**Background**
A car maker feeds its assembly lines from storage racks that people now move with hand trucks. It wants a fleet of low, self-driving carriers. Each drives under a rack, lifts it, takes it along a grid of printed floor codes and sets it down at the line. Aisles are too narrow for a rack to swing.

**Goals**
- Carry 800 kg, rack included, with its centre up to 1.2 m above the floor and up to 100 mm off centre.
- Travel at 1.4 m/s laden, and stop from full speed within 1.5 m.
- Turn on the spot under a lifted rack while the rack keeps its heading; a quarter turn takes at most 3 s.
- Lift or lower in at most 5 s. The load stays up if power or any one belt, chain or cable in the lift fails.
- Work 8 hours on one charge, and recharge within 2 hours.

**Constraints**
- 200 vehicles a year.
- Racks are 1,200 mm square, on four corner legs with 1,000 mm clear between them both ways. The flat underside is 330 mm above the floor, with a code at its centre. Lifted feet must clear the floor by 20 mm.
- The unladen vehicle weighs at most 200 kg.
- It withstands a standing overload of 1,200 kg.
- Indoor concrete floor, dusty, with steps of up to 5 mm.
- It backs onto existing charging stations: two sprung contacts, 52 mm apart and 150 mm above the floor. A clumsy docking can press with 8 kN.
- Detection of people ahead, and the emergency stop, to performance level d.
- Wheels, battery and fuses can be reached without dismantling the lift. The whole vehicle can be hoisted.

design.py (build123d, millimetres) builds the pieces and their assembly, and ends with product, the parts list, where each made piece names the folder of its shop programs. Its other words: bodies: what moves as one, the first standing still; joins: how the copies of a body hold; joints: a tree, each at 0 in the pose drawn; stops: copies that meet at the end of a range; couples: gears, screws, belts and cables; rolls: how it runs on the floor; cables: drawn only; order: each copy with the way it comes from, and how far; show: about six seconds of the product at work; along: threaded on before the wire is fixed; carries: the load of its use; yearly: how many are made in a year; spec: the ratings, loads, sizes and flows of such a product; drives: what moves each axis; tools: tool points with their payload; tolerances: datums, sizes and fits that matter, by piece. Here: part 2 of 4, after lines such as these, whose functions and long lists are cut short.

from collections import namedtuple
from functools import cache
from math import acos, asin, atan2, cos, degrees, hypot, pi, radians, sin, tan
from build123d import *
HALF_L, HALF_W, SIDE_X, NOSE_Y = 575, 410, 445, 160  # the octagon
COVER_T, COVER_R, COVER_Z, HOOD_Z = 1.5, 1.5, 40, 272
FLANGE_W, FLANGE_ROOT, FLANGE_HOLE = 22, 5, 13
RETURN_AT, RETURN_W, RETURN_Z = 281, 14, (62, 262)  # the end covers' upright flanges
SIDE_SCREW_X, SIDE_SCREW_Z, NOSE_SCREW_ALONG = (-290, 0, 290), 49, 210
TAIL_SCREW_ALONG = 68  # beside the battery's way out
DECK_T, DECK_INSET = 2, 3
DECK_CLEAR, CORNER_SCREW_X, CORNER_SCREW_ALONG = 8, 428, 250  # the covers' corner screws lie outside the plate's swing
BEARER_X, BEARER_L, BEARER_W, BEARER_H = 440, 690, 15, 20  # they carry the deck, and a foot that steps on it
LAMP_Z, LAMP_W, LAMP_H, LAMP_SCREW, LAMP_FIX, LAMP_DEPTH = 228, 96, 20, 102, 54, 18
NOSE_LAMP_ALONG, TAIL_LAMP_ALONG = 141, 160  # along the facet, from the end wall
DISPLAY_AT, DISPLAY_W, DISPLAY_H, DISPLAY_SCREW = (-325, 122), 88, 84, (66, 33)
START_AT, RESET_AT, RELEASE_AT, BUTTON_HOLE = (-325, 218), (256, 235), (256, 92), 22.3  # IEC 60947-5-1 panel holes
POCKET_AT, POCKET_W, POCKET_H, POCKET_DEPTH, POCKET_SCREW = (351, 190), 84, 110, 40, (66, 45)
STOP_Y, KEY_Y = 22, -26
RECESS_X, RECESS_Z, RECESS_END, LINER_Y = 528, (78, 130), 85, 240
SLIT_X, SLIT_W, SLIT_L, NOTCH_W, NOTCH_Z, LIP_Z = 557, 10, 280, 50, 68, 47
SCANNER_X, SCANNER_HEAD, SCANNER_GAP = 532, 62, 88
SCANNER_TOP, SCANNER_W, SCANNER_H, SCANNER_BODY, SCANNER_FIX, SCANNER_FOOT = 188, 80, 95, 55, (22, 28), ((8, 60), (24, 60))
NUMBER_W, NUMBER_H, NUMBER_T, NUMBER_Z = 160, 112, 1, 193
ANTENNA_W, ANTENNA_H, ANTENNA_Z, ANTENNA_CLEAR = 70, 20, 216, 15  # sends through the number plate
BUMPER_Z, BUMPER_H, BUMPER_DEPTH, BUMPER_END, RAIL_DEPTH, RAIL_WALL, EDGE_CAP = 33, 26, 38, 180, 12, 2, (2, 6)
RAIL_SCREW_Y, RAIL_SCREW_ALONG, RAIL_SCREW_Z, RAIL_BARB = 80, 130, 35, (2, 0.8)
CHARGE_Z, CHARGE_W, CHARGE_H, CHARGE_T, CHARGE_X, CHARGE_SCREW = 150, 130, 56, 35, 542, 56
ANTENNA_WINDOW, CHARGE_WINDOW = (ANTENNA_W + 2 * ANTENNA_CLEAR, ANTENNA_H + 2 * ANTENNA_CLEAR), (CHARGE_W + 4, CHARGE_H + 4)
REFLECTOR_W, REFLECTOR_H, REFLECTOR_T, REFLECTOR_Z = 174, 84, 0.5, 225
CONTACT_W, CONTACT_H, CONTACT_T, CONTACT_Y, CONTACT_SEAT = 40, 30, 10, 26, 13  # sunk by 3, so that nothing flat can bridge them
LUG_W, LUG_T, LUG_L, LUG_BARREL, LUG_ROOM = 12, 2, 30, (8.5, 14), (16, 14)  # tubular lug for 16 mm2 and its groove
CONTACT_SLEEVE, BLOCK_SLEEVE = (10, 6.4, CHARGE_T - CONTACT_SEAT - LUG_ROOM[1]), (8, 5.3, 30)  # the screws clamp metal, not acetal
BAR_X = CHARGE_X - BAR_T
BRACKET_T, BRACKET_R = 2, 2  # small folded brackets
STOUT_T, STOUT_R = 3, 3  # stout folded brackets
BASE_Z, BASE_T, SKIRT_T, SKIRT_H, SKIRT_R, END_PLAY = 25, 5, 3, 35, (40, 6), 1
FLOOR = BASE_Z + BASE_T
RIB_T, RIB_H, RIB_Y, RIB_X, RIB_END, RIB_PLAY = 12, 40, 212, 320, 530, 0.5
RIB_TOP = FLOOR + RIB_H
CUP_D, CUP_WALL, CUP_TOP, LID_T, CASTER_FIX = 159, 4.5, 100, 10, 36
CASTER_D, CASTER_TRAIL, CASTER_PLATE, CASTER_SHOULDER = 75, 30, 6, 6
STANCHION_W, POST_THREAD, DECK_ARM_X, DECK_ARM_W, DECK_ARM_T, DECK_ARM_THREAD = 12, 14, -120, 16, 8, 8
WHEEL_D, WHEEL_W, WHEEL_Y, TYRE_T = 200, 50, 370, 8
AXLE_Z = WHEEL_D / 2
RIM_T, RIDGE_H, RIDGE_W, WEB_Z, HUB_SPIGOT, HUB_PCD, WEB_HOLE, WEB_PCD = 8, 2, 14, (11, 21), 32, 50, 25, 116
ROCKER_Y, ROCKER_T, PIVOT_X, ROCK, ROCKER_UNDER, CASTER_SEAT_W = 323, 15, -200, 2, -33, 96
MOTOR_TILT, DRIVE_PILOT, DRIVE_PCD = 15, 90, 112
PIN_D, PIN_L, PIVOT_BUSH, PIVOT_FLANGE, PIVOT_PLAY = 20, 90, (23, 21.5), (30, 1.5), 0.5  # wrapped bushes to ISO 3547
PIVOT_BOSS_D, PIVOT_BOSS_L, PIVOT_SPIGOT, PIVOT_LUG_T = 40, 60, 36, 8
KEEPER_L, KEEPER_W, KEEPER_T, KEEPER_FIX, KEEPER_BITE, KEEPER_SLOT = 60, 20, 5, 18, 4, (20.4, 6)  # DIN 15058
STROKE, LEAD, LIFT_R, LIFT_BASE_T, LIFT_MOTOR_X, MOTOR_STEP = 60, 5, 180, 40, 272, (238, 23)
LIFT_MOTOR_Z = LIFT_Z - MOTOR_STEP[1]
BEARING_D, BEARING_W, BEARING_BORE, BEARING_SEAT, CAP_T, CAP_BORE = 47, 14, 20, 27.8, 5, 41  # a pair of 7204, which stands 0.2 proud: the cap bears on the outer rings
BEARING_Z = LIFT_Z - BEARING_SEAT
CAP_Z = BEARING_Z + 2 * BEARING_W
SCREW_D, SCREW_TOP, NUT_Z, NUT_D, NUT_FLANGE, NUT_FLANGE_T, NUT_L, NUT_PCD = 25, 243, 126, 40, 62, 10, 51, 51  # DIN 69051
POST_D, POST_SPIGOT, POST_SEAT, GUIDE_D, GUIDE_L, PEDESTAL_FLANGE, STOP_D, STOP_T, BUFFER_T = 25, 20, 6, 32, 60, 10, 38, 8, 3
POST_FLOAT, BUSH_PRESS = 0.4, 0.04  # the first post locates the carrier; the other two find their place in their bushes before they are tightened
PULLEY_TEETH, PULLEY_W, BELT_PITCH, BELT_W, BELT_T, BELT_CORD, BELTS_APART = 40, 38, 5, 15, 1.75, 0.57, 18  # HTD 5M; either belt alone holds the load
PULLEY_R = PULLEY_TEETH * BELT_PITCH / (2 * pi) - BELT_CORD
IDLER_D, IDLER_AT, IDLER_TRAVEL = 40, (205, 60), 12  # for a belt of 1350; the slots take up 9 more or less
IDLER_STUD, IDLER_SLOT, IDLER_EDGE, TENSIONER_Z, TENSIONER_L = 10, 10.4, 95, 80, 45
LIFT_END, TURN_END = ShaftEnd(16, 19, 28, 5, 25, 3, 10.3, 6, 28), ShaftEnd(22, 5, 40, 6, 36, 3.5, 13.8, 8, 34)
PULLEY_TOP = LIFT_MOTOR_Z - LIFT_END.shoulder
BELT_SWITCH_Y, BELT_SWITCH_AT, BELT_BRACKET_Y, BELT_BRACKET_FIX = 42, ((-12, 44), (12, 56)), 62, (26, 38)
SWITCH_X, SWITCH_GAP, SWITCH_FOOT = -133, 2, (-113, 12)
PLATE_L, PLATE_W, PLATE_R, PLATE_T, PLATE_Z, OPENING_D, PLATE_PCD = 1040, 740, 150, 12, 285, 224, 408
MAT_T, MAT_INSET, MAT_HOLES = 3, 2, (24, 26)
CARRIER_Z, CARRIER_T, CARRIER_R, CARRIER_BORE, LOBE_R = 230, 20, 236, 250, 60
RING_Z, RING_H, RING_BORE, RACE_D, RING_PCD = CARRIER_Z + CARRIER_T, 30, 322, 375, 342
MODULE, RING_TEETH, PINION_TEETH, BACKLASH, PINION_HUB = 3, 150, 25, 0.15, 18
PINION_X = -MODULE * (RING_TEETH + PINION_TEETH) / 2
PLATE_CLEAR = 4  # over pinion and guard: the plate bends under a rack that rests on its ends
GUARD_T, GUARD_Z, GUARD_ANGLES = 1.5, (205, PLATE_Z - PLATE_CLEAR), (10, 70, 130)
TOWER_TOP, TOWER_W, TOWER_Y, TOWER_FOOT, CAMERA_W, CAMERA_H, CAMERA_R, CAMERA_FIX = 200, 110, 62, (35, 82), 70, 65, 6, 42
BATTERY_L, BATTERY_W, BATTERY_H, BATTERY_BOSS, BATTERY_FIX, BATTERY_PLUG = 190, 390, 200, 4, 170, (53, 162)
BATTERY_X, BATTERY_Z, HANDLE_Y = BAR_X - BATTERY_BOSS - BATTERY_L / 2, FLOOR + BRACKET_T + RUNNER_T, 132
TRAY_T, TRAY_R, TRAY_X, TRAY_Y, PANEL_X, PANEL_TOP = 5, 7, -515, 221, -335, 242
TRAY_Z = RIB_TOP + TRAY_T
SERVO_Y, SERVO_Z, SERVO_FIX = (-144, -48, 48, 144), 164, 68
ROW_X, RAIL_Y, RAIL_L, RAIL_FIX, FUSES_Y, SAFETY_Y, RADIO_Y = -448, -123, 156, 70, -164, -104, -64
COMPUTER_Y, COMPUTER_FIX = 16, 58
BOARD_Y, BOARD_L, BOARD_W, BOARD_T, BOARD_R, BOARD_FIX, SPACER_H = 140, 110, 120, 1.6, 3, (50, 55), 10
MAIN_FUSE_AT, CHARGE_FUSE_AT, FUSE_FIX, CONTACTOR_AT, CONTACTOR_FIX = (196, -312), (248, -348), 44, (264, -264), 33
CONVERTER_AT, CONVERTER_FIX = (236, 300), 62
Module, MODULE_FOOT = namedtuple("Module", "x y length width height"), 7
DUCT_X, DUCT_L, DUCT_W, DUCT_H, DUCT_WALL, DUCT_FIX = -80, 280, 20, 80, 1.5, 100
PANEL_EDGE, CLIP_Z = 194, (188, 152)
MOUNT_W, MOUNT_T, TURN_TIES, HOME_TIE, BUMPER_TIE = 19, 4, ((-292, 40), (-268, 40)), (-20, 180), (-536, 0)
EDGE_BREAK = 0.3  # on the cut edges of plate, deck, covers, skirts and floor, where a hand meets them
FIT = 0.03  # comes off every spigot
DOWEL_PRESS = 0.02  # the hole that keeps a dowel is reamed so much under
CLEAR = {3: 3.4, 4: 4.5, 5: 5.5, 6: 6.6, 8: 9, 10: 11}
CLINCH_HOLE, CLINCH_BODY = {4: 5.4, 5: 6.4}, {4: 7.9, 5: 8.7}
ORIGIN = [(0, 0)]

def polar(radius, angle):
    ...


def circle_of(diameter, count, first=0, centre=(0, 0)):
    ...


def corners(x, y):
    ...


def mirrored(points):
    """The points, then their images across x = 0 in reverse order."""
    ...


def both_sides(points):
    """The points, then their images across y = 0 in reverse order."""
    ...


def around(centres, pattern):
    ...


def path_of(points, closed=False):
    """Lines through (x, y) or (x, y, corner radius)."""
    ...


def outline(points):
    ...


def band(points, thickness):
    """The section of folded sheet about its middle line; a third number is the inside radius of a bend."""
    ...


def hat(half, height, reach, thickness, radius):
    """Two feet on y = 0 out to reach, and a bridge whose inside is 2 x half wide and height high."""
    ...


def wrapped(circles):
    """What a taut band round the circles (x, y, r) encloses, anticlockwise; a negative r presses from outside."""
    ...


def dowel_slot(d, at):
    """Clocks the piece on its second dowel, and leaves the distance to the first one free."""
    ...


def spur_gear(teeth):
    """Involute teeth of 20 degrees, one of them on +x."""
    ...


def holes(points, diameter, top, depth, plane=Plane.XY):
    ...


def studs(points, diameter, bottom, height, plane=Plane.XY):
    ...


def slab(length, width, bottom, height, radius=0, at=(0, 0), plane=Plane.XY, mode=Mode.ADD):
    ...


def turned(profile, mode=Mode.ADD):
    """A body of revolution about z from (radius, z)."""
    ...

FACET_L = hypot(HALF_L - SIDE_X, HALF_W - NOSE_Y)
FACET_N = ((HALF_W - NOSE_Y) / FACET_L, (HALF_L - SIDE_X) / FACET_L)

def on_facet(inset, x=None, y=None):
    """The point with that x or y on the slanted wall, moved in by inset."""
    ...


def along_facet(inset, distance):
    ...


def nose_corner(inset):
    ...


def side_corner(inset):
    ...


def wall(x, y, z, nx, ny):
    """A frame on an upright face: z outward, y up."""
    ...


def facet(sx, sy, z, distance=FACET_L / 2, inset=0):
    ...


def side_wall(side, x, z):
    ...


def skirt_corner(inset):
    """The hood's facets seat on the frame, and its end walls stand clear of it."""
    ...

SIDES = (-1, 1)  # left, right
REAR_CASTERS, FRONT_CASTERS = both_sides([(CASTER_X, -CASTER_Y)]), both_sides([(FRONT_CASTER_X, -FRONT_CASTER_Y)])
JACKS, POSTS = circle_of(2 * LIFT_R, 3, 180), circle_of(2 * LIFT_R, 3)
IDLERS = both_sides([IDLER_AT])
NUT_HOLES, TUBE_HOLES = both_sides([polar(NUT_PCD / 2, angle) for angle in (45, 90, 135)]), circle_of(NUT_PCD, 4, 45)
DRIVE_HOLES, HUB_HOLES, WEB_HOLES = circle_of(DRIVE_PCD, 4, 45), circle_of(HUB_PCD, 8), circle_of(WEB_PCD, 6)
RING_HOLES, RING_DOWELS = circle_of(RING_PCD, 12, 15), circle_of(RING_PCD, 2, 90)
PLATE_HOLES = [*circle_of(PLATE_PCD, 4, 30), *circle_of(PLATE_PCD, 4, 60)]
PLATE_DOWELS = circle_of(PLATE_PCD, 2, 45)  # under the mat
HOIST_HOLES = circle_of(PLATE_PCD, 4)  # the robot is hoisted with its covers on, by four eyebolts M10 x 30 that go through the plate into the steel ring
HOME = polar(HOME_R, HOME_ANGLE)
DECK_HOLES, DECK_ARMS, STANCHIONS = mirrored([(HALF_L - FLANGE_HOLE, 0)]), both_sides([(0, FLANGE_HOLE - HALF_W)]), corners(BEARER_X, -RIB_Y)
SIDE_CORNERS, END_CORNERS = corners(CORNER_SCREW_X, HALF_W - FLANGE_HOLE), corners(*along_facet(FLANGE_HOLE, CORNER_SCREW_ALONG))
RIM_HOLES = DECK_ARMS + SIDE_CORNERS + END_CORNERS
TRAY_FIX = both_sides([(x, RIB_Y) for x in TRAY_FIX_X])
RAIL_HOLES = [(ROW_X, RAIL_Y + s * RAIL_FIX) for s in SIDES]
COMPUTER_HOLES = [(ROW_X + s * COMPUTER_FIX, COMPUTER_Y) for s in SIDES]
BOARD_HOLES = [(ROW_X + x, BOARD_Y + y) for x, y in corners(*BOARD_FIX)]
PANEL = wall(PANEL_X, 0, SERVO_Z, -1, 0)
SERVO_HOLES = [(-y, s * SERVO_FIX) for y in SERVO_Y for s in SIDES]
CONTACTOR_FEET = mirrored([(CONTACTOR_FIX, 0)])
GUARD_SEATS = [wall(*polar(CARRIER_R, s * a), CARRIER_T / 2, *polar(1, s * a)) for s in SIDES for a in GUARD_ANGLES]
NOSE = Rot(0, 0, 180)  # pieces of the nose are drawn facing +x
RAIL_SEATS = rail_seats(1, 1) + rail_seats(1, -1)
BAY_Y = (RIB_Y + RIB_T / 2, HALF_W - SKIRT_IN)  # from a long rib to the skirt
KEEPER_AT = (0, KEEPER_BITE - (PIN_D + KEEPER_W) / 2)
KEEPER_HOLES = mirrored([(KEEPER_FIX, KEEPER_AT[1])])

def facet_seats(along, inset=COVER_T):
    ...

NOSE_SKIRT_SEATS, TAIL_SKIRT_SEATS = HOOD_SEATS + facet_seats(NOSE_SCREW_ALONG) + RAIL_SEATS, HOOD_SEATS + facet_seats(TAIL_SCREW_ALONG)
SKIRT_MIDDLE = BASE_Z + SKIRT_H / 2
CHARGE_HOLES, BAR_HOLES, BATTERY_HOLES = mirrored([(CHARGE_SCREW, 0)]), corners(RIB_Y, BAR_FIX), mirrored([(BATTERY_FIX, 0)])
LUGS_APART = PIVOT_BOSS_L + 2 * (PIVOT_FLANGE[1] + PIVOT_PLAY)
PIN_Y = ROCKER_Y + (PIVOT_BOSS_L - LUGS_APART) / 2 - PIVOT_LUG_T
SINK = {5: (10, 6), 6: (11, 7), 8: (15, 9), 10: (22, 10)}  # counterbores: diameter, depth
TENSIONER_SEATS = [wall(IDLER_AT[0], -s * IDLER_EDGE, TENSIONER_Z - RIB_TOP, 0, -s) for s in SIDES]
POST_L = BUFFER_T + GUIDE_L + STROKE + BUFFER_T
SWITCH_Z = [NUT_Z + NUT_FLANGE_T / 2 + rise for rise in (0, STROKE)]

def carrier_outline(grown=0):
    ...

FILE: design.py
def make_gear_guard():
    with BuildPart() as guard:
        with BuildSketch(Plane.XY.offset(GUARD_Z[0] - CARRIER_Z)):
            add(carrier_outline(GUARD_T))
            add(carrier_outline(), mode=Mode.SUBTRACT)
            add(outline([(0, 0), polar(2 * CARRIER_R, -0.3), polar(2 * CARRIER_R, 0.3)]), mode=Mode.SUBTRACT)  # open seam
        extrude(amount=GUARD_Z[1] - GUARD_Z[0])
        for seat in GUARD_SEATS:
            holes(ORIGIN, CLEAR[4], 2 * GUARD_T, 3 * GUARD_T, seat)
    return guard.part


def keyway(end):
    slab(end.keyway_to, end.key, 0, end.hub, at=(end.keyway_to / 2, 0), mode=Mode.SUBTRACT)


PINION_H, HUB_D = PLATE_Z - PLATE_CLEAR - CARRIER_Z - TURN_END.shoulder, 44
PINION_BORE = [(TURN_END.d / 2 + 0.5, 0), (TURN_END.d / 2, 0.5), (TURN_END.d / 2, TURN_END.hub)]


def make_pinion():
    with BuildPart() as pinion:
        with BuildSketch(Plane.XY.offset(PINION_HUB)):
            add(spur_gear(PINION_TEETH))
        extrude(amount=PINION_H - PINION_HUB)
        studs(ORIGIN, HUB_D, 0, PINION_HUB)
        turned([(0, 0), *PINION_BORE, (TURN_END.recess / 2, TURN_END.hub), (TURN_END.recess / 2, PINION_H), (0, PINION_H)], Mode.SUBTRACT)
        keyway(TURN_END)
    return pinion.part


SUNK_HEAD = 22.4  # ISO 10642 M10


def make_lift_plate():
    with BuildPart() as plate:
        with BuildSketch():
            RectangleRounded(PLATE_L, PLATE_W, PLATE_R)
        extrude(amount=PLATE_T)
        chamfer(plate.edges().filter_by(Plane.XY), EDGE_BREAK)
        holes(ORIGIN, OPENING_D, PLATE_T, PLATE_T)
        with Locations([(x, y, PLATE_T) for x, y in PLATE_HOLES]):
            CounterSinkHole(CLEAR[10] / 2, SUNK_HEAD / 2, counter_sink_angle=90)
        holes(HOIST_HOLES, CLEAR[10], PLATE_T, PLATE_T)
        holes(PLATE_DOWELS[:1], 12, PLATE_T, PLATE_T)
        extrude(dowel_slot(12, PLATE_DOWELS[1]), PLATE_T, dir=(0, 0, 1), mode=Mode.SUBTRACT)
        holes([HOME], 6, PLATE_T, PLATE_T)
    return plate.part


def make_mat():
    with BuildPart() as mat:
        with BuildSketch():
            RectangleRounded(PLATE_L - 2 * MAT_INSET, PLATE_W - 2 * MAT_INSET, PLATE_R - MAT_INSET)
            Circle(OPENING_D / 2 + MAT_INSET, mode=Mode.SUBTRACT)
        extrude(amount=MAT_T)
        holes(PLATE_HOLES, MAT_HOLES[0], MAT_T, MAT_T)
        holes(HOIST_HOLES, MAT_HOLES[1], MAT_T, MAT_T)
    return mat.part


# ================================================================ hood: four covers, each of which comes off by itself under the deck and the plate
WALL_TOP = HOOD_Z - FLANGE_ROOT


def top_flange(face, half, mitre):
    """The rim that is folded in from a wall; face is the wall's frame on the floor."""
    t, root = COVER_T / 2, FLANGE_ROOT - 1
    section = Plane(face.origin, x_dir=face.z_dir, z_dir=-face.x_dir)
    extrude(section * band([(-t, WALL_TOP), (-t, HOOD_Z - t, COVER_R), (-root, HOOD_Z - t)], COVER_T), half, both=True)
    plan = Plane(face.origin + Vector(0, 0, HOOD_Z - COVER_T), x_dir=face.x_dir, z_dir=(0, 0, 1))
    extrude(plan * outline(mirrored([(half, root), (half - mitre, FLANGE_W)])), COVER_T, dir=(0, 0, 1))


def window(face, width, height, radius=1):
    slab(width, height, -2 * COVER_T, 3 * COVER_T, radius, plane=face, mode=Mode.SUBTRACT)


def pierce(face, points, diameter):
    holes(points, diameter, COVER_T, 3 * COVER_T, face)


def side_cover(side):
    face = side_wall(side, 0, 0)
    with BuildPart() as cover:
        slab(2 * SIDE_X, WALL_TOP - COVER_Z, -COVER_T, COVER_T, at=(0, (WALL_TOP + COVER_Z) / 2), plane=face)
        top_flange(face, SIDE_X - 3, 11)
        holes(SIDE_CORNERS, CLINCH_HOLE[4], HOOD_Z, COVER_T)
        slab(DECK_ARM_W + 6, 2 * (FLANGE_W - FLANGE_HOLE) + DECK_ARM_T + 2, HOOD_Z - COVER_T, COVER_T, 1, (0, side * (HALF_W - FLANGE_W)), mode=Mode.SUBTRACT)  # round the deck arm
        pierce(face, [(x, SIDE_SCREW_Z) for x in SIDE_SCREW_X], CLEAR[6])
        if side < 0:
            window(side_wall(side, *DISPLAY_AT), DISPLAY_W + 2, DISPLAY_H + 2)
            pierce(side_wall(side, *DISPLAY_AT), corners(*DISPLAY_SCREW), CLEAR[4])
        else:
            window(side_wall(side, *POCKET_AT), POCKET_W, POCKET_H, 3)
            pierce(side_wall(side, *POCKET_AT), corners(*POCKET_SCREW), CLEAR[4])
        for at in [START_AT] if side < 0 else [RESET_AT, RELEASE_AT]:
            pierce(side_wall(side, *at), ORIGIN, BUTTON_HOLE)
    return cover.part


def make_left_cover():
    return side_cover(-1)


def make_right_cover():
    return side_cover(1)


def round_the_nose(distance, thickness, bottom, top, mode, inset=COVER_T / 2):
    """A strip of the end wall that reaches so far along both facets."""
    line = both_sides([along_facet(inset, distance), (*nose_corner(inset), COVER_R + inset - thickness / 2)])
    extrude(Plane.XY.offset(bottom) * band(line, thickness), top - bottom, dir=(0, 0, 1), mode=mode)


def end_cover(nose):
    t = COVER_T / 2
    fold = [along_facet(RETURN_W, RETURN_AT - t), (*along_facet(t, RETURN_AT - t), COVER_R), (*nose_corner(t), COVER_R)]
    end = wall(HALF_L, 0, 0, 1, 0)
    with BuildPart() as cover:
        with BuildSketch(Plane.XY.offset(RETURN_Z[0])):
            add(band(both_sides(fold), COVER_T))
        extrude(amount=RETURN_Z[1] - RETURN_Z[0])
        round_the_nose(RETURN_AT - COVER_R - COVER_T - 0.5, COVER_T, COVER_Z, WALL_TOP, Mode.ADD)
        for seat in facet_seats(NOSE_SCREW_ALONG if nose else TAIL_SCREW_ALONG, 0):
            pierce(seat, ORIGIN, CLEAR[6])
        top_flange(end, NOSE_Y - 2, 5)
        for side in SIDES:
            top_flange(facet(1, side, 0), FACET_L / 2 - 5, 11)
            lamp_seat = facet(1, side, LAMP_Z, NOSE_LAMP_ALONG if nose else TAIL_LAMP_ALONG)
            window(lamp_seat, LAMP_W + 2, LAMP_H + 2)
            pierce(lamp_seat, mirrored([(LAMP_SCREW, 0)]), CLEAR[4])
        holes(DECK_HOLES + END_CORNERS, CLINCH_HOLE[4], HOOD_Z, COVER_T)
        if nose:
            round_the_nose(RECESS_END, 2 * COVER_T, *RECESS_Z, Mode.SUBTRACT)
            round_the_nose(BUMPER_END + 22, 2 * COVER_T, 0, LIP_Z, Mode.SUBTRACT)
            window(end, NOTCH_W, 2 * NOTCH_Z)  # for the bumper's lead
            window(wall(HALF_L, 0, ANTENNA_Z, 1, 0), *ANTENNA_WINDOW, 5)  # behind the number plate
            window(end, 0.5, 2 * RECESS_Z[1] - 20, 0)  # the strip under the recess meets in a butt seam
        else:
            window(wall(HALF_L, 0, CHARGE_Z, 1, 0), *CHARGE_WINDOW, 3)
    return cover.part


def make_nose_cover():
    return end_cover(True)


def make_tail_cover():
    return end_cover(False)


def make_nose_liner():
    t, root = BRACKET_T / 2, RECESS_X + BRACKET_R + 1
    low, high = RECESS_Z[0] - t, RECESS_Z[1] + t
    shelf = both_sides([(root, LINER_Y), on_facet(COVER_T + 0.3, x=HALF_L - COVER_T)])
    with BuildPart() as liner:
        with BuildSketch(Plane.XZ):
            add(band([(root, low), (RECESS_X - t, low, BRACKET_R), (RECESS_X - t, high, BRACKET_R), (root, high)], BRACKET_T))
        extrude(amount=LINER_Y, both=True)
        with BuildSketch(Plane.XY.offset(low), Plane.XY.offset(high)):
            add(outline(shelf))
        extrude(amount=t, both=True)
        slab(SLIT_W, SLIT_L, low - t, BRACKET_T, 2, at=(SLIT_X, 0), mode=Mode.SUBTRACT)  # lets the dust out
        slab(100, SCANNER_GAP, RECESS_Z[0] + 12, 60, at=(SCANNER_X, 0), mode=Mode.SUBTRACT)
        holes(around([(SCANNER_X, 0)], both_sides(SCANNER_FOOT)), CLINCH_HOLE[4], high + t, BRACKET_T)
    return liner.part


SCANNER_SEAT = RECESS_Z[1] + BRACKET_T


def make_scanner_bracket():
    height = SCANNER_TOP - SCANNER_SEAT
    with BuildPart() as bracket:
        with BuildSketch(Plane.YZ):
            add(hat(SCANNER_GAP / 2, height, SCANNER_FOOT[0][1] + 9, BRACKET_T, BRACKET_R))
        extrude(amount=SCANNER_FOOT[1][0] + 8, both=True)
        holes(both_sides(SCANNER_FOOT), CLEAR[4], BRACKET_T, BRACKET_T)
        holes(corners(*SCANNER_FIX), CLEAR[4], height + BRACKET_T, BRACKET_T)
    return bracket.part


def make_lamp_bracket():
    with BuildPart() as bracket:
        with BuildSketch(Plane.XZ):
            add(hat(LAMP_FIX + 13, LAMP_DEPTH, LAMP_SCREW + 10, BRACKET_T, BRACKET_R))
        extrude(amount=14, both=True)
        holes(mirrored([(LAMP_SCREW, 0)]), CLINCH_HOLE[4], BRACKET_T, BRACKET_T)
        holes(mirrored([(LAMP_FIX, 0)]), CLEAR[3], LAMP_DEPTH + BRACKET_T, BRACKET_T)
        holes(ORIGIN, 12, LAMP_DEPTH + BRACKET_T, BRACKET_T)  # for the lamp's plug
    return bracket.part


def make_control_pocket():
    t = BRACKET_T / 2
    with BuildPart() as pocket:
        with BuildSketch(Plane.XZ):
            add(hat(POCKET_W / 2, POCKET_DEPTH, POCKET_SCREW[0] + 9, BRACKET_T, BRACKET_R))
        extrude(amount=POCKET_H / 2 - BRACKET_R - 1, both=True)
        with BuildSketch(Plane.YZ):
            add(band(mirrored([(POCKET_H / 2 + t, 0.5), (POCKET_H / 2 + t, POCKET_DEPTH + t, BRACKET_R)]), BRACKET_T))
        extrude(amount=POCKET_W / 2 - BRACKET_R - 1, both=True)
        holes(corners(*POCKET_SCREW), CLINCH_HOLE[4], BRACKET_T, BRACKET_T)
        holes([(0, STOP_Y), (0, KEY_Y)], BUTTON_HOLE, POCKET_DEPTH + BRACKET_T, BRACKET_T)
    return pocket.part


def make_deck():
    with BuildPart() as deck:
        with BuildSketch():
            add(outline(both_sides(mirrored([(*nose_corner(DECK_INSET), 3), (*side_corner(DECK_INSET), 3)]))))
            add(carrier_outline(DECK_CLEAR), mode=Mode.SUBTRACT)
        extrude(amount=DECK_T)
        holes(DECK_HOLES + RIM_HOLES, CLEAR[5], DECK_T, DECK_T)
        holes(STANCHIONS, CLEAR[6], DECK_T, DECK_T)
    return deck.part


BEARER_HOLES = both_sides([(0, RIB_Y)])


def make_deck_bearer():
    with BuildPart() as bar:
        slab(BEARER_W, BEARER_L, 0, BEARER_H)
        holes(BEARER_HOLES, CLEAR[6], BEARER_H, BEARER_H)
    return bar.part


def make_number_plate():
    with BuildPart() as plate:
        slab(NUMBER_W, NUMBER_H, 0, NUMBER_T, 3)
    return plate.part


RAIL_R = SKIRT_R[0] + SKIRT_T
BUMPER_LINE = both_sides([along_facet(COVER_T, BUMPER_END), (*skirt_corner(COVER_T), RAIL_R)])
RAIL_MOUTH = BUMPER_H / 2 - RAIL_WALL
RAIL_GROOVE = [(RAIL_WALL, RAIL_MOUTH), (RAIL_DEPTH - RAIL_BARB[0], RAIL_MOUTH), (RAIL_DEPTH - RAIL_BARB[0], RAIL_MOUTH - RAIL_BARB[1])]
RAIL_SECTION = both_sides([(0, BUMPER_H / 2), (RAIL_DEPTH, BUMPER_H / 2), (RAIL_DEPTH, RAIL_MOUTH), *RAIL_GROOVE[::-1]])
BUMPER_START = Plane((*BUMPER_LINE[0], BUMPER_Z), x_dir=(*FACET_N, 0), z_dir=(FACET_N[1], -FACET_N[0], 0))


def make_bumper_rail():
    with BuildPart() as rail:
        sweep(BUMPER_START * outline(RAIL_SECTION), Pos(0, 0, BUMPER_Z) * path_of(BUMPER_LINE))
        for seat in RAIL_SEATS:
            holes(ORIGIN, CLEAR[6], RAIL_WALL, RAIL_WALL, seat)
    return rail.part


CONTACTS = mirrored([(CONTACT_Y, 0)])
LUG_GROOVES = [wrapped([(x, y, LUG_ROOM[0] / 2), (x, CHARGE_H / 2 + 2, LUG_ROOM[0] / 2)]) for x, y in CONTACTS]


def make_charge_block():
    with BuildPart() as block:
        slab(CHARGE_W, CHARGE_H, 0, CHARGE_T, 3)
        for at in CONTACTS:
            slab(CONTACT_W + 0.4, CONTACT_H + 0.4, CHARGE_T - CONTACT_SEAT, CONTACT_SEAT, 5, at, mode=Mode.SUBTRACT)
        extrude(LUG_GROOVES, LUG_ROOM[1], dir=(0, 0, 1), mode=Mode.SUBTRACT)
        holes(CONTACTS, CONTACT_SLEEVE[0] + 0.2, CHARGE_T, CHARGE_T)
        holes(CHARGE_HOLES, BLOCK_SLEEVE[0] + 0.2, CHARGE_T, CHARGE_T)
        holes(CHARGE_HOLES, SINK[5][0], CHARGE_T, CHARGE_T - BLOCK_SLEEVE[2])
    return block.part


def make_charge_contact():
    with BuildPart() as contact:
        slab(CONTACT_W, CONTACT_H, 0, CONTACT_T, 5)
        holes(ORIGIN, 6, CONTACT_T, CONTACT_T)
    return contact.part


# ================================================================ electrics
def make_electrical_tray():
    t = TRAY_T / 2
    with BuildPart() as tray:
        with BuildSketch(Plane.XZ):
            add(band([(TRAY_X, RIB_TOP + t), (PANEL_X + t, RIB_TOP + t, TRAY_R), (PANEL_X + t, PANEL_TOP)], TRAY_T))
        extrude(amount=TRAY_Y, both=True)
        for at in mirrored([(TRAY_Y, PANEL_TOP - SERVO_Z)]):
            slab(2 * (TRAY_Y - PANEL_EDGE), 2 * (PANEL_TOP - TRAY_Z - 20), -TRAY_T, TRAY_T, 8, at, PANEL, Mode.SUBTRACT)  # ways for the harness
        for at in both_sides([(-BEARER_X, TRAY_Y)]):
            slab(STANCHION_W + 14, 2 * (TRAY_Y - RIB_Y) + STANCHION_W + 6, RIB_TOP, TRAY_T, 3, at, mode=Mode.SUBTRACT)  # round the stanchions and their welds
        holes(TRAY_FIX, CLEAR[6], TRAY_Z, TRAY_T)
        holes(RAIL_HOLES + COMPUTER_HOLES, 4, TRAY_Z, TRAY_T)
        holes(BOARD_HOLES, 3, TRAY_Z, TRAY_T)
        holes(SERVO_HOLES, 4, 0, TRAY_T, PANEL)
    return tray.part


def make_control_board():
    with BuildPart() as board:
        slab(BOARD_L, BOARD_W, 0, BOARD_T, BOARD_R)
        holes(corners(*BOARD_FIX), 3.2, BOARD_T, BOARD_T)
    return board.part


# ================================================================ bought parts
def socket(size, top):
    extrude(Plane.XY.offset(top) * outline(circle_of(0.7 * size / cos(pi / 6), 6)), 0.45 * size, dir=(0, 0, -1), mode=Mode.SUBTRACT)

@cache
def screw(name):
    standard, sizes = name.split()
    d, length = map(int, sizes[1:].split("x"))
    r, tip = d / 2, [(0, -length), (0.4 * d, -length), (d / 2, 0.1 * d - length)]
    with BuildPart() as part:
        if standard == "ISO4762":
            head = {3: 5.5, 4: 7, 5: 8.5, 6: 10, 8: 13, 10: 16}[d] / 2
            turned([*tip, (r, 0), (head, 0), (head, 0.9 * d), (head - 0.1 * d, d), (0, d)])
            socket(d, d)
        elif standard == "ISO4017":
            turned([*tip, (r, 0), (0, 0)])
            extrude(outline(circle_of(10 / cos(pi / 6), 6)), 4)  # M6
        elif standard == "ISO7380":
            head = {3: 5.7, 4: 7.6, 5: 9.5, 6: 10.5, 8: 14}[d] / 2
            turned([*tip, (r, 0), (head, 0), (head, 0.36 * d, 0.4 * d), (0.42 * d, 0.55 * d), (0, 0.55 * d)])
            socket(0.9 * d, 0.55 * d)
        else:
            head = 2.24 * r
            turned([*tip, (r, r - head), (head, 0), (0, 0)])
            socket(0.85 * d, 0)
    return part.part


def nut(across, bore, height):
    with BuildPart() as part:
        with BuildSketch():
            RegularPolygon(across / 2, 6, major_radius=False)
            Circle(bore / 2, mode=Mode.SUBTRACT)
        extrude(amount=height)
    return part.part


def dowel(d, length):
    with BuildPart() as pin:
        turned([(0, 0), (0.4 * d, 0), (d / 2, 0.1 * d), (d / 2, length - 0.1 * d), (0.4 * d, length), (0, length)])
    return pin.part


def clinch_nut(size):
    bore, shank, body = size / 2, CLINCH_HOLE[size] / 2, CLINCH_BODY[size] / 2
    with BuildPart() as part:
        turned([(bore, -0.9), (shank, -0.9), (shank, 0), (body, 0), (body, 2), (bore, 2)])
    return part.part


def make_pivot_bush():
    (outside, length), (flange, thick), bore = PIVOT_BUSH, PIVOT_FLANGE, PIN_D / 2 + 0.01
    seat = (outside + BUSH_PRESS) / 2
    with BuildPart() as bush:
        turned([(bore, thick - length), (seat, thick - length), (seat, 0), (flange / 2, 0), (flange / 2, thick), (bore, thick)])
    return bush.part


def make_pin_keeper():
    with BuildPart() as keeper:
        slab(KEEPER_L, KEEPER_W, 0, KEEPER_T, at=KEEPER_AT)
        holes(KEEPER_HOLES, CLEAR[8], KEEPER_T, KEEPER_T)
    return keeper.part


def make_cable_lug():
    barrel, length = LUG_BARREL
    with BuildPart() as lug:
        extrude(wrapped([(0, 0, LUG_W / 2), (0, LUG_L - length - 2, LUG_W / 2)]), LUG_T, dir=(0, 0, 1))
        studs([(0, barrel / 2 + 0.2)], barrel, -LUG_L, length, Plane.XZ)
        holes(ORIGIN, CONTACT_SLEEVE[1], LUG_T, LUG_T)
    return lug.part


def make_caster_plate():
    with BuildPart() as plate:
        slab(92, 92, -CASTER_PLATE, CASTER_PLATE, 10)
        studs(ORIGIN, 20, -16, 12)  # king pin
        holes(corners(CASTER_FIX, CASTER_FIX), CLEAR[8], 0, CASTER_PLATE)
    return plate.part


CASTER_DROP = CUP_TOP - CASTER_D / 2


def make_caster_fork():
    with BuildPart() as fork:
        studs(ORIGIN, 72, -18, 18 - CASTER_PLATE)
        with BuildSketch(Plane.XZ):
            add(outline([(-30, -17), (32, -17), (CASTER_TRAIL + 16, -CASTER_DROP - 14, 8), (CASTER_TRAIL - 14, -CASTER_DROP - 14, 8)]))
        extrude(amount=5, both=True)
        holes(ORIGIN, 20.1, 0, 16.5)
        studs([(CASTER_TRAIL, -CASTER_DROP)], 15, -26, 52, Plane.XZ)  # axle
        for end in (-26, 23):
            studs([(CASTER_TRAIL, -CASTER_DROP)], 22, end, 3, Plane.XZ)
    return fork.part


def make_caster_wheel():  # the twins turn each by itself and have round shoulders, so that they roll round the king pin with little scrub
    with BuildPart() as wheel:
        turned([(7.55, 22.9), (24, 22.9), (26, 28), (CASTER_D / 2, 28, CASTER_SHOULDER), (CASTER_D / 2, 7, CASTER_SHOULDER), (12, 7), (12, 5.1), (7.55, 5.1)])
    return wheel.part


NOSE_L, OUTPUT_Z = 53, WHEEL_Y + WEB_Z[0] - ROCKER_Y
DRIVE_END, DRIVE_AXIS, DRIVE_SOCKET = 250, -55, 18


def make_drive_gearmotor():
    motor = Plane((0, 0, DRIVE_AXIS), x_dir=(0, 1, 0), z_dir=(1, 0, 0))
    with BuildPart() as case:
        studs(ORIGIN, DRIVE_PILOT - FIT, 0, NOSE_L)
        studs(ORIGIN, DRIVE_PCD + 14, -14, 14)
        slab(90, 86, -97, 83, 12)
        studs(ORIGIN, 74, 40, 40, motor)
        slab(80, 80, 80, 125, 10, plane=motor)
        slab(76, 76, 205, DRIVE_END - 205, 16, plane=motor)  # brake and encoder
        studs(both_sides([(0, DRIVE_SOCKET)]), 18, DRIVE_END, 8, motor)  # sockets
        studs([(DRIVE_END - 24, 0)], 8, DRIVE_AXIS, 90)  # the brake's hand release, behind the side cover
        studs([(DRIVE_END - 24, 0)], 18, DRIVE_AXIS + 90, 20)
        holes(ORIGIN, 64.1, NOSE_L, 20)
        holes(DRIVE_HOLES, 8, 0, 14)
    return case.part


def make_drive_output():
    with BuildPart() as flange:
        studs(ORIGIN, 64, NOSE_L - 20, OUTPUT_Z - NOSE_L + 20)
        studs(ORIGIN, HUB_SPIGOT - FIT, OUTPUT_Z, 6)
        holes(HUB_HOLES, 6, OUTPUT_Z, 14)
    return flange.part


GEARMOTOR_SOCKET, SOCKET_Z = (23, 12), 36  # from the motor's end, and from its axis


def gearmotor(box, lever=False):
    axis, neck = box.housing / 2 - box.length, box.reach - 137
    motor = Plane((0, 0, axis), x_dir=(0, 1, 0), z_dir=(1, 0, 0))
    with BuildPart() as case:
        studs(ORIGIN, box.pilot - FIT, 0, 4)
        slab(box.flange, box.flange, -16, 16, box.corner)
        studs(ORIGIN, box.housing - 2, axis, -axis)
        slab(box.housing, box.housing, -box.length, box.housing, 5)
        studs(ORIGIN, 54, 0, neck, motor)
        slab(60, 60, neck, 97, 8, plane=motor)
        slab(57, 57, box.reach - 40, 40, 12, plane=motor)  # brake and encoder
        studs(both_sides([(box.reach - GEARMOTOR_SOCKET[0], GEARMOTOR_SOCKET[1])]), 16, axis - SOCKET_Z, 10)  # motor and encoder sockets
        if lever:
            studs([(box.reach - 12, 0)], 6, axis, 38)  # the brake's hand release, reached from the left side
            studs([(box.reach - 12, 0)], 14, axis + 38, 10)
        holes(ORIGIN, box.shaft + 0.1, 4, 34)
        holes(circle_of(box.pcd, 4, 45), box.screw, 0, 14)
    return case.part


def key_frame(end):
    return Plane((end.d / 2 - end.key_seat, 0, end.hub / 2), x_dir=(0, 0, 1), z_dir=(1, 0, 0))


def keyed_end(end):
    """The shaft end that takes a pulley or the pinion, from its shoulder at z = 0."""
    studs(ORIGIN, end.d - 0.01, 0, end.hub - 0.5)
    slab(end.key_length, end.key, 0, end.key, end.key / 2 - 0.1, plane=key_frame(end), mode=Mode.SUBTRACT)
    holes(ORIGIN, end.screw, end.hub - 0.5, 20)


def gearmotor_shaft(end, box):
    with BuildPart() as shaft:
        studs(ORIGIN, box.shaft, -end.shoulder - 30, end.shoulder + 30)
        keyed_end(end)
    return shaft.part


def parallel_key(end):
    with BuildPart() as key:
        slab(end.key_length, end.key, 0, end.key, end.key / 2 - 0.1, plane=key_frame(end))
    return key.part


def make_ball_screw():
    collar = PULLEY_TOP - CAP_Z
    with BuildPart() as shaft:
        studs(ORIGIN, BEARING_BORE, collar, -collar)
        studs(ORIGIN, 28, collar - 8, 8)
        studs(ORIGIN, SCREW_D, PULLEY_TOP - SCREW_TOP, SCREW_TOP - PULLEY_TOP + collar)
        keyed_end(LIFT_END)
    return shaft.part


def make_ball_nut():
    with BuildPart() as part:
        studs(ORIGIN, NUT_FLANGE, 0, NUT_FLANGE_T)
        studs(ORIGIN, NUT_D - 0.06, 0, NUT_L)
        holes(ORIGIN, SCREW_D + 0.1, NUT_L, NUT_L)
        holes(NUT_HOLES, CLEAR[6], NUT_FLANGE_T, NUT_FLANGE_T)
    return part.part


def make_locknut():
    with BuildPart() as part:
        turned([(10, 0), (16, 0), (16, 4.5), (13, 6), (10, 6)])
        for at in circle_of(32, 4):
            slab(4, 4, 0, 6, at=at, mode=Mode.SUBTRACT)
    return part.part


def make_pulley():
    with BuildPart() as pulley:
        studs(ORIGIN, 2 * PULLEY_R, 0, PULLEY_W)
        holes(circle_of(2 * PULLEY_R - 1.2, PULLEY_TEETH), 3.1, PULLEY_W, PULLEY_W)
        for share in (0, 0.5, 1):
            studs(ORIGIN, 68, share * (PULLEY_W - 1.5), 1.5)  # flanges
        holes(ORIGIN, LIFT_END.d, PULLEY_W, PULLEY_W)
        holes(ORIGIN, LIFT_END.recess, PULLEY_W, PULLEY_W - LIFT_END.hub)
        keyway(LIFT_END)
    return pulley.part


def belt_line(out):
    pulley, idler = PULLEY_R + out, out - BELT_T - IDLER_D / 2
    return wrapped([(LIFT_MOTOR_X, 0, pulley), (*IDLERS[0], idler), (*JACKS[2], pulley), (*JACKS[0], pulley), (*JACKS[1], pulley), (*IDLERS[1], idler)])


def make_belt():  # without its teeth
    with BuildPart() as belt:
        with BuildSketch():
            add(belt_line(BELT_T))
            add(belt_line(0), mode=Mode.SUBTRACT)
        extrude(amount=BELT_W / 2, both=True)
    return belt.part


IDLER_DROP, IDLER_THREAD = RIB_TOP - PULLEY_TOP, LIFT_BASE_T + 14


def make_idler_stud():
    low = -IDLER_DROP - PULLEY_W
    with BuildPart() as stud:
        turned([(0, low - 3), (9, low - 3), (9, low - 0.1), (6, low - 0.1), (6, 0.1 - IDLER_DROP), (11, 0.1 - IDLER_DROP), (11, 0),
                (IDLER_STUD / 2, 0), (IDLER_STUD / 2, IDLER_THREAD), (0, IDLER_THREAD)])
        socket(7, IDLER_THREAD)  # held from above while its nut is tightened
    return stud.part


def make_slewing_inner():
    with BuildPart() as part:
        turned([(RING_BORE / 2, 0), (RACE_D / 2 - 0.05, 0), (RACE_D / 2 - 0.05, 14), (RACE_D / 2 + 5, 17.5), (RACE_D / 2 - 0.05, 21), (RACE_D / 2 - 0.05, RING_H), (RING_BORE / 2, RING_H)])
        holes(RING_HOLES, CLEAR[8], RING_H, RING_H)
        holes(RING_HOLES, SINK[8][0], RING_H, SINK[8][1])
        holes(RING_DOWELS, 8 - DOWEL_PRESS, RING_H, RING_H)
    return part.part


def make_slewing_outer():
    top = PLATE_Z - RING_Z
    with BuildPart() as part:
        with BuildSketch(Plane.XY.offset(top - RING_H)):
            add(spur_gear(RING_TEETH))
        extrude(amount=RING_H)
        turned([(0, 0), (RACE_D / 2, 0), (RACE_D / 2, 13.95), (RACE_D / 2 + 5.08, 17.5), (RACE_D / 2, 21.05), (RACE_D / 2, top), (0, top)], Mode.SUBTRACT)
        holes(PLATE_HOLES + HOIST_HOLES, 10, top, RING_H)
        holes(PLATE_DOWELS, 12 - DOWEL_PRESS, top, 16)
    return part.part


def barrel_switch():
    with BuildPart() as switch:
        studs(ORIGIN, 12, -50, 50)
        studs(ORIGIN, 9, -58, 8)
    return switch.part


def make_camera():
    with BuildPart() as camera:
        slab(2 * CAMERA_FIX + 12, 30, 0, 6, 4)
        slab(CAMERA_W, CAMERA_W, 0, CAMERA_H, CAMERA_R)
        slab(CAMERA_W - 6, CAMERA_W - 6, CAMERA_H - 3, 3, 4, mode=Mode.SUBTRACT)
        studs([(0, 20)], 14, CAMERA_W / 2, 8, Plane.XZ)
        holes(mirrored([(CAMERA_FIX, 0)]), CLEAR[4], 6, 6)
    return camera.part


def make_camera_window():
    with BuildPart() as pane:
        slab(CAMERA_W - 6, CAMERA_W - 6, CAMERA_H - 3, 4, 4)
        turned([(0, CAMERA_H - 2), (13, CAMERA_H - 2), (18, CAMERA_H + 1), (0, CAMERA_H + 1)], Mode.SUBTRACT)
    return pane.part


def make_scanner():
    with BuildPart() as scanner:
        slab(SCANNER_W, SCANNER_W, -SCANNER_BODY, SCANNER_BODY, 8)
        turned([(0, -SCANNER_BODY), (SCANNER_HEAD / 2, -SCANNER_BODY), (SCANNER_HEAD / 2 - 3, -SCANNER_H, 3), (0, -SCANNER_H)])
        slab(28, 10, 0, 3, 1, plane=wall(-SCANNER_W / 2, 0, -16, -1, 0))  # sockets
        holes(corners(*SCANNER_FIX), 4, 0, 8)
    return scanner.part


def make_marker_lamp():
    with BuildPart() as lamp:
        slab(2 * LAMP_FIX + 14, 28, 0, LAMP_DEPTH, 4)
        slab(LAMP_W, LAMP_H, -COVER_T - 0.5, COVER_T + 0.5, 2)
        for k in range(4):
            slab(LAMP_W / 4 - 5, LAMP_H - 7, -COVER_T - 2, 1.5, 3, at=((k - 1.5) * (LAMP_W / 4 - 1), 0))
        studs(ORIGIN, 8, LAMP_DEPTH, 4)
        holes(mirrored([(LAMP_FIX, 0)]), 3, LAMP_DEPTH, 8)
    return lamp.part


def make_display():
    with BuildPart() as display:
        slab(DISPLAY_W, DISPLAY_H, -COVER_T, COVER_T, 1)
        slab(2 * DISPLAY_SCREW[0] + 14, DISPLAY_H + 12, 0, 8, 4)
        slab(DISPLAY_W + 16, DISPLAY_H + 4, 8, 20, 4)
        slab(18, 12, 28, 4, 1)  # socket
        holes(corners(*DISPLAY_SCREW), 4, 8, 8)
    return display.part


BUTTON_L = 40


def push_button(square):
    with BuildPart() as button:
        if square:
            slab(30, 30, 0, 3, 3)
        else:
            turned([(0, 0), (12.5, 0), (12.5, 1), (10.5, 3), (0, 3)])
        studs(ORIGIN, 19, 3, 2)
        studs(ORIGIN, 22, -18, 18)
        slab(16, 12, -BUTTON_L, BUTTON_L - 18, 1)
    return button.part


def make_stop_button():
    with BuildPart() as button:
        turned([(0, -18), (11, -18), (11, 0), (15, 0), (15, 10), (10, 10), (10, 20), (20, 22), (20, 32, 4), (0, 35)])
        slab(16, 12, -BUTTON_L, BUTTON_L - 18, 1)
    return button.part


def make_key_switch():
    with BuildPart() as switch:
        turned([(0, -18), (11, -18), (11, 0), (14.5, 0), (14.5, 8), (9, 10), (0, 10)])
        slab(3, 20, 10, 22, 1)
        slab(16, 12, -BUTTON_L, BUTTON_L - 18, 1)
    return switch.part


def make_release_switch():  # drawn without its key
    with BuildPart() as switch:
        turned([(0, -18), (11, -18), (11, 0), (12.5, 0), (12.5, 1), (10.5, 3), (0, 3)])
        slab(2, 9, -6, 9, mode=Mode.SUBTRACT)
        slab(16, 12, -BUTTON_L, BUTTON_L - 18, 1)
    return switch.part


EDGE_BODY = [(RAIL_DEPTH + 0.5, BUMPER_H / 2), (BUMPER_DEPTH, BUMPER_H / 2, 11)]
EDGE_CHAMBER = both_sides([(RAIL_DEPTH + 4, RAIL_MOUTH - 2, 2), (BUMPER_DEPTH - 4, RAIL_MOUTH - 2, 7)])


def make_safety_edge():
    neck = RAIL_MOUTH - RAIL_BARB[1]
    section = both_sides([(RAIL_WALL + 4, 7.5), (RAIL_WALL, 7.5), *RAIL_GROOVE, (RAIL_DEPTH + 0.5, neck), *EDGE_BODY])
    with BuildPart() as edge:
        sweep(BUMPER_START * (outline(section) - outline(EDGE_CHAMBER)).face(), Pos(0, 0, BUMPER_Z) * path_of(BUMPER_LINE))
    return edge.part


def make_edge_cap():
    with BuildPart() as cap:
        extrude(outline(both_sides(EDGE_BODY)), -EDGE_CAP[0])
        extrude(outline(EDGE_CHAMBER), EDGE_CAP[1])
    return cap.part


BATTERY_SEAT = wall(BAR_X - BATTERY_X, 0, CHARGE_Z - BATTERY_Z, 1, 0)


def make_battery():
    with BuildPart() as battery:
        Box(BATTERY_L, BATTERY_W, BATTERY_H, align=(Align.CENTER, Align.CENTER, Align.MIN))
        fillet(battery.edges(), 4)
        left, right = [wall(BATTERY_PLUG[0], s * BATTERY_W / 2, BATTERY_PLUG[1], 0, s) for s in SIDES]  # reached from the open tail
        slab(52, 18, 0, 8, 3, plane=left)  # power socket
        studs([(-20, 0), (0, 0), (20, 0)], 16, 0, 8, right)  # auxiliary, wake-up and data sockets
        studs(BATTERY_HOLES, 20, -BATTERY_BOSS, BATTERY_BOSS, BATTERY_SEAT)
        holes(BATTERY_HOLES, 6, 0, POST_THREAD, BATTERY_SEAT)
        for end, y in ((-1, 0), (1, -HANDLE_Y), (1, HANDLE_Y)):
            level = Plane((end * BATTERY_L / 2, y, BATTERY_H - 36), x_dir=(0, -end, 0), z_dir=(0, 0, 1))
            extrude(level * band(mirrored([(50, 0), (50, 26, 8)]), 6), 12, dir=(0, 0, 1))  # handles
    return battery.part


SERVO_DEPTH = 34


def make_servo_drive():
    with BuildPart() as drive:
        slab(80, 2 * SERVO_FIX + 12, 0, 4, 3)
        slab(78, 120, 4, SERVO_DEPTH - 10, 3)
        for at in ((-20, 40), (20, 40), (-20, 4), (20, 4), (-20, -16), (20, -16)):
            slab(26, 12, SERVO_DEPTH - 6, 6, 1, at)  # encoder, motor, supply, CAN, brake and encoder output, logic and STO
        holes(both_sides([(0, SERVO_FIX)]), CLEAR[4], 4, 4)
    return drive.part


DIN_SECTION = mirrored([(17.5, 7), (13, 7, 0.3), (13, 0.5, 0.3)])  # EN 60715, 35 x 7.5


def make_din_rail():
    with BuildPart() as rail:
        with BuildSketch(Plane.XZ):
            add(band(DIN_SECTION, 1))
        extrude(amount=RAIL_L / 2, both=True)
        holes(both_sides([(0, RAIL_FIX)]), CLEAR[4], 1, 1)
    return rail.part


def rail_device(width, height):
    with BuildPart() as device:
        with BuildSketch(Plane.XZ):
            add(outline(mirrored([(17.5, 7.5), (17.5, 6.5), (16.9, 6.5), (18, 4), (45, 4), (45, height - 12), (30, height - 12), (30, height)])))
        extrude(amount=width / 2, both=True)
        for at in mirrored([(8, 0), (24, 0)]):
            slab(10, width - 6, height, 5, 1, at)  # rows of plug-in terminals
    return device.part


def make_computer():
    with BuildPart() as computer:
        slab(2 * COMPUTER_FIX + 12, 40, 0, 3, 3)
        slab(100, 104, 0, 50, 4)
        for k in range(6):
            slab(4, 104, 44, 6, at=(8 * k - 42, 0), mode=Mode.SUBTRACT)  # fins
        for at in [(x, y) for x in (16, 36) for y in (-40, -20, 0, 20, 40)]:
            slab(14, 16, 50, 4, 1, at)  # sockets
        holes(mirrored([(COMPUTER_FIX, 0)]), CLEAR[4], 3, 3)
    return computer.part


def make_spacer():
    with BuildPart() as spacer:
        extrude(outline(circle_of(5.5 / cos(pi / 6), 6)), SPACER_H)
        studs(ORIGIN, 3, -TRAY_T, TRAY_T)
        holes(ORIGIN, 3, SPACER_H, 7)
    return spacer.part


def fuse_holder():
    with BuildPart() as holder:
        slab(32, 2 * FUSE_FIX + 14, 0, 5, 4)
        slab(32, 70, 5, 25, 3)
        for at in both_sides([(0, 24)]):
            slab(28, 12, 30, 6, 2, at)  # terminals
        holes(both_sides([(0, FUSE_FIX)]), CLEAR[5], 5, 5)
    return holder.part


def make_contactor():
    with BuildPart() as contactor:
        slab(2 * CONTACTOR_FIX + 14, 24, 0, 5, 6)
        studs(ORIGIN, 50, 0, 56)
        studs(mirrored([(12, 0)]), 10, 56, 10)  # terminals
        slab(12, 7, 56, 5, 1, (0, 16))  # socket of the coil and the mirror contact
        holes(CONTACTOR_FEET, CLEAR[5], 5, 5)
    return contactor.part


def make_converter():
    with BuildPart() as converter:
        slab(40, 2 * CONVERTER_FIX + 14, 0, 5, 4)
        slab(76, 104, 0, 36, 3)
        for k in range(5):
            slab(76, 4, 28, 8, at=(0, 9 * k), mode=Mode.SUBTRACT)  # fins
        for at in mirrored([(16, -36)]):
            slab(18, 12, 36, 6, 1, at)  # sockets
        holes(both_sides([(0, CONVERTER_FIX)]), CLEAR[5], 5, 5)
    return converter.part


def power_module(unit, mouth=None):
    """A box on two feet, with a row of terminals on top."""
    fix = unit.width / 2 + MODULE_FOOT
    with BuildPart() as module:
        slab(20, 2 * fix + 14, 0, 5, 4)
        slab(unit.length, unit.width, 0, unit.height, 3)
        slab(12, min(48, unit.width - 6), unit.height, 6, 1)
        if mouth:
            slab(*mouth, -12, 12, 2, plane=wall(0, -unit.width / 2, unit.height - 14, 0, -1), mode=Mode.SUBTRACT)
        holes(both_sides([(0, fix)]), CLEAR[5], 5, 5)
    return module.part


def make_cable_duct():  # without its side slots and lid
    half = (DUCT_W - DUCT_WALL) / 2
    with BuildPart() as duct:
        with BuildSketch(Plane.YZ):
            add(band(mirrored([(half, DUCT_H), (half, DUCT_WALL / 2)]), DUCT_WALL))
        extrude(amount=DUCT_L / 2, both=True)
        holes(mirrored([(DUCT_FIX, 0)]), CLEAR[6], DUCT_WALL, DUCT_WALL)
    return duct.part


def make_tie_mount():
    with BuildPart() as mount:
        slab(MOUNT_W, MOUNT_W, 0, 1.5, 2)
        slab(9, 9, 0, MOUNT_T, 1)
        slab(10, 4, 1.5, 1.5, mode=Mode.SUBTRACT)
    return mount.part


def make_edge_clip():
    with BuildPart() as clip:
        slab(TRAY_T + 6, 14, -9, 15, 1)
        slab(TRAY_T, 14, -9, 9, mode=Mode.SUBTRACT)
        slab(5, 14, 2.5, 1.5, mode=Mode.SUBTRACT)
    return clip.part


def make_reflector():
    with BuildPart() as target:
        slab(REFLECTOR_W, REFLECTOR_H, 0, REFLECTOR_T)
    return target.part


def make_antenna():
    with BuildPart() as antenna:
        slab(ANTENNA_W, ANTENNA_H, -3, 3, 3)
    return antenna.part


# ================================================================ where things stand
FLIP = Rot(180, 0, 0)


def at(points, z, frames=(Location(),), turn=Location()):
    """Places at that height in each frame."""
    return [frame * Pos(x, y, z) * turn for frame in frames for x, y in points]


def inward(face):
    """The frame behind a cover, z pointing into the body."""
    return face.location * Pos(0, 0, -COVER_T) * Rot(0, 180, 0)


def upright(x, side, y, thickness):
    """The place of a plate that stands fore and aft at axle height, from y outward."""
    return wall(x, side * (y + thickness / 2) + thickness / 2, AXLE_Z, 0, -1).location


def fasteners(name, places):
    return [place * screw(BOUGHT_SCREWS[name]) for place in places]


def copies_at(places, piece):
    return [place * piece for place in places]


DRIVES = [Plane((0, s * ROCKER_Y, AXLE_Z), x_dir=(-cos(radians(MOTOR_TILT)), 0, sin(radians(MOTOR_TILT))), z_dir=(0, s, 0)).location for s in SIDES]
WHEELS = [wall(0, s * WHEEL_Y, AXLE_Z, 0, s).location for s in SIDES]
PIVOT_BOSSES, PINS = [[wall(PIVOT_X, s * y, AXLE_Z, 0, s).location for s in SIDES] for y in (ROCKER_Y, PIN_Y)]
PIVOT_LUGS = [upright(PIVOT_X, s, y, PIVOT_LUG_T) for s in SIDES for y in (PIN_Y, PIN_Y + PIVOT_LUG_T + LUGS_APART)]
CASTER_MOUNTS = at(REAR_CASTERS, CUP_TOP) + at(FRONT_CASTERS, CUP_TOP, turn=Rot(0, 0, 45))
LIFT_MOTOR = Plane((LIFT_MOTOR_X, 0, LIFT_MOTOR_Z), x_dir=(0, -1, 0), z_dir=(0, 0, -1)).location
TURN_MOTOR = Plane((PINION_X, 0, CARRIER_Z), x_dir=(0, -1, 0), z_dir=(0, 0, 1)).location
PINION = Pos(PINION_X, 0, CARRIER_Z + TURN_END.shoulder) * Rot(0, 0, 180)
PULLEYS = at([*JACKS, (LIFT_MOTOR_X, 0)], PULLEY_TOP, turn=FLIP)
BEARINGS = [Pos(x, y, BEARING_Z + k * BEARING_W) for x, y in JACKS for k in (0, 1)]
BUSHES = [Pos(x, y, CARRIER_Z - BUFFER_T - k * GUIDE_L / 2) for x, y in POSTS for k in (2, 1)]
POST_END = CARRIER_Z - POST_L
LIMITS = [wall(NUT_FLANGE / 2 + SWITCH_GAP - LIFT_R, 0, z, -1, 0).location for z in SWITCH_Z]
BELT_SWITCHES = [wall(LIFT_MOTOR_X + x, BELT_SWITCH_Y, z, 0, -1).location for x, z in BELT_SWITCH_AT]
TENSIONERS = [Pos(0, 0, RIB_TOP) * seat.location for seat in TENSIONER_SEATS]
HOME_SWITCH = Pos(*HOME, PLATE_Z - 6 - SWITCH_GAP)
CAMERAS = [Pos(0, 0, TOWER_TOP), Pos(0, 0, TOWER_TOP - STOUT_T) * Rot(0, 0, 90) * FLIP]
LAMP_FACES = [facet(sx, sy, LAMP_Z, along) for sx, along in zip(SIDES, (NOSE_LAMP_ALONG, TAIL_LAMP_ALONG)) for sy in SIDES]
LAMPS = [inward(face) for face in LAMP_FACES]
DISPLAY, POCKET = side_wall(-1, *DISPLAY_AT), side_wall(1, *POCKET_AT)
BUTTONS = [side_wall(-1, *START_AT).location, side_wall(1, *RESET_AT).location, side_wall(1, *RELEASE_AT).location]
POCKET_SEATS = at([(0, STOP_Y), (0, KEY_Y)], -COVER_T - POCKET_DEPTH, [POCKET.location])
SCANNER = NOSE * Pos(SCANNER_X, 0, SCANNER_SEAT)
CHARGER, CHARGE_BAR = [wall(x, 0, CHARGE_Z, 1, 0).location for x in (CHARGE_X, BAR_X)]
LID = Pos(*REAR_CASTERS[0], CUP_TOP + LID_T)
BOTH_WAYS = [NOSE, Location()]
SERVOS = at([(-y, 0) for y in SERVO_Y], 0, [PANEL.location])
BOARD_Z = TRAY_Z + SPACER_H
BOARD_PLUGS = [(x, y) for x in (44, -44) for y in (-40, -24, -8, 8, 24, 40)]
FACET_SCREWS = [turn * seat.location for turn, along in zip(BOTH_WAYS, (NOSE_SCREW_ALONG, TAIL_SCREW_ALONG)) for seat in facet_seats(along, 0)]
WHEEL_GUARDS = [wall(0, s * BAY_Y[1], SKIRT_MIDDLE, 0, s).location for s in SIDES]
EDGE_ENDS = [NOSE * Pos(0, 0, BUMPER_Z) * turn * Pos(0, 0, -BUMPER_Z) * BUMPER_START.location for turn in (Location(), FLIP)]
TIE_MOUNTS = [*at(TURN_TIES, FLOOR), *at([BUMPER_TIE], FLOOR, turn=Rot(0, 0, 90)),
              wall(HOME_TIE[0], -TOWER_Y - STOUT_T, HOME_TIE[1], 0, -1).location]
DUCTS = at([(DUCT_X, s * RIB_Y) for s in SIDES], RIB_TOP)


def seated(sheets):
    """Each clinch nut's sheet and place."""
    return [(sheet, place) for sheet, places in sheets.items() for place in places]


SKIRT_NUTS = seated({
    "Nose skirt-1": at(ORIGIN, -SKIRT_T, [NOSE * seat.location for seat in NOSE_SKIRT_SEATS], FLIP),
    "Tail skirt-1": at(ORIGIN, -SKIRT_T, [seat.location for seat in TAIL_SKIRT_SEATS], FLIP),
    **{f"Wheel guard-{k}": at([(0, SIDE_SCREW_Z - SKIRT_MIDDLE)], 0, [place], FLIP) for k, place in enumerate(WHEEL_GUARDS, 1)}})
CLINCH_NUTS = seated({
    **{f"{cover} cover-1": at([(x, y) for x, y in DECK_HOLES + END_CORNERS if s * x > 0], HOOD_Z - COVER_T, turn=FLIP) for cover, s in zip(("Nose", "Tail"), SIDES)},
    **{f"{cover} cover-1": at([(x, y) for x, y in SIDE_CORNERS if s * y > 0], HOOD_Z - COVER_T, turn=FLIP) for cover, s in zip(("Left", "Right"), SIDES)},
    **{f"Lamp bracket-{k}": at(mirrored([(LAMP_SCREW, 0)]), BRACKET_T, [place]) for k, place in enumerate(LAMPS, 1)},
    "Control pocket-1": at(corners(*POCKET_SCREW), BRACKET_T, [inward(POCKET)]),
    "Camera bracket-1": at(mirrored([(CAMERA_FIX, 0)]), -STOUT_T, CAMERAS, FLIP),
    "Nose liner-1": at(both_sides(SCANNER_FOOT), -BRACKET_T, [SCANNER], FLIP)})
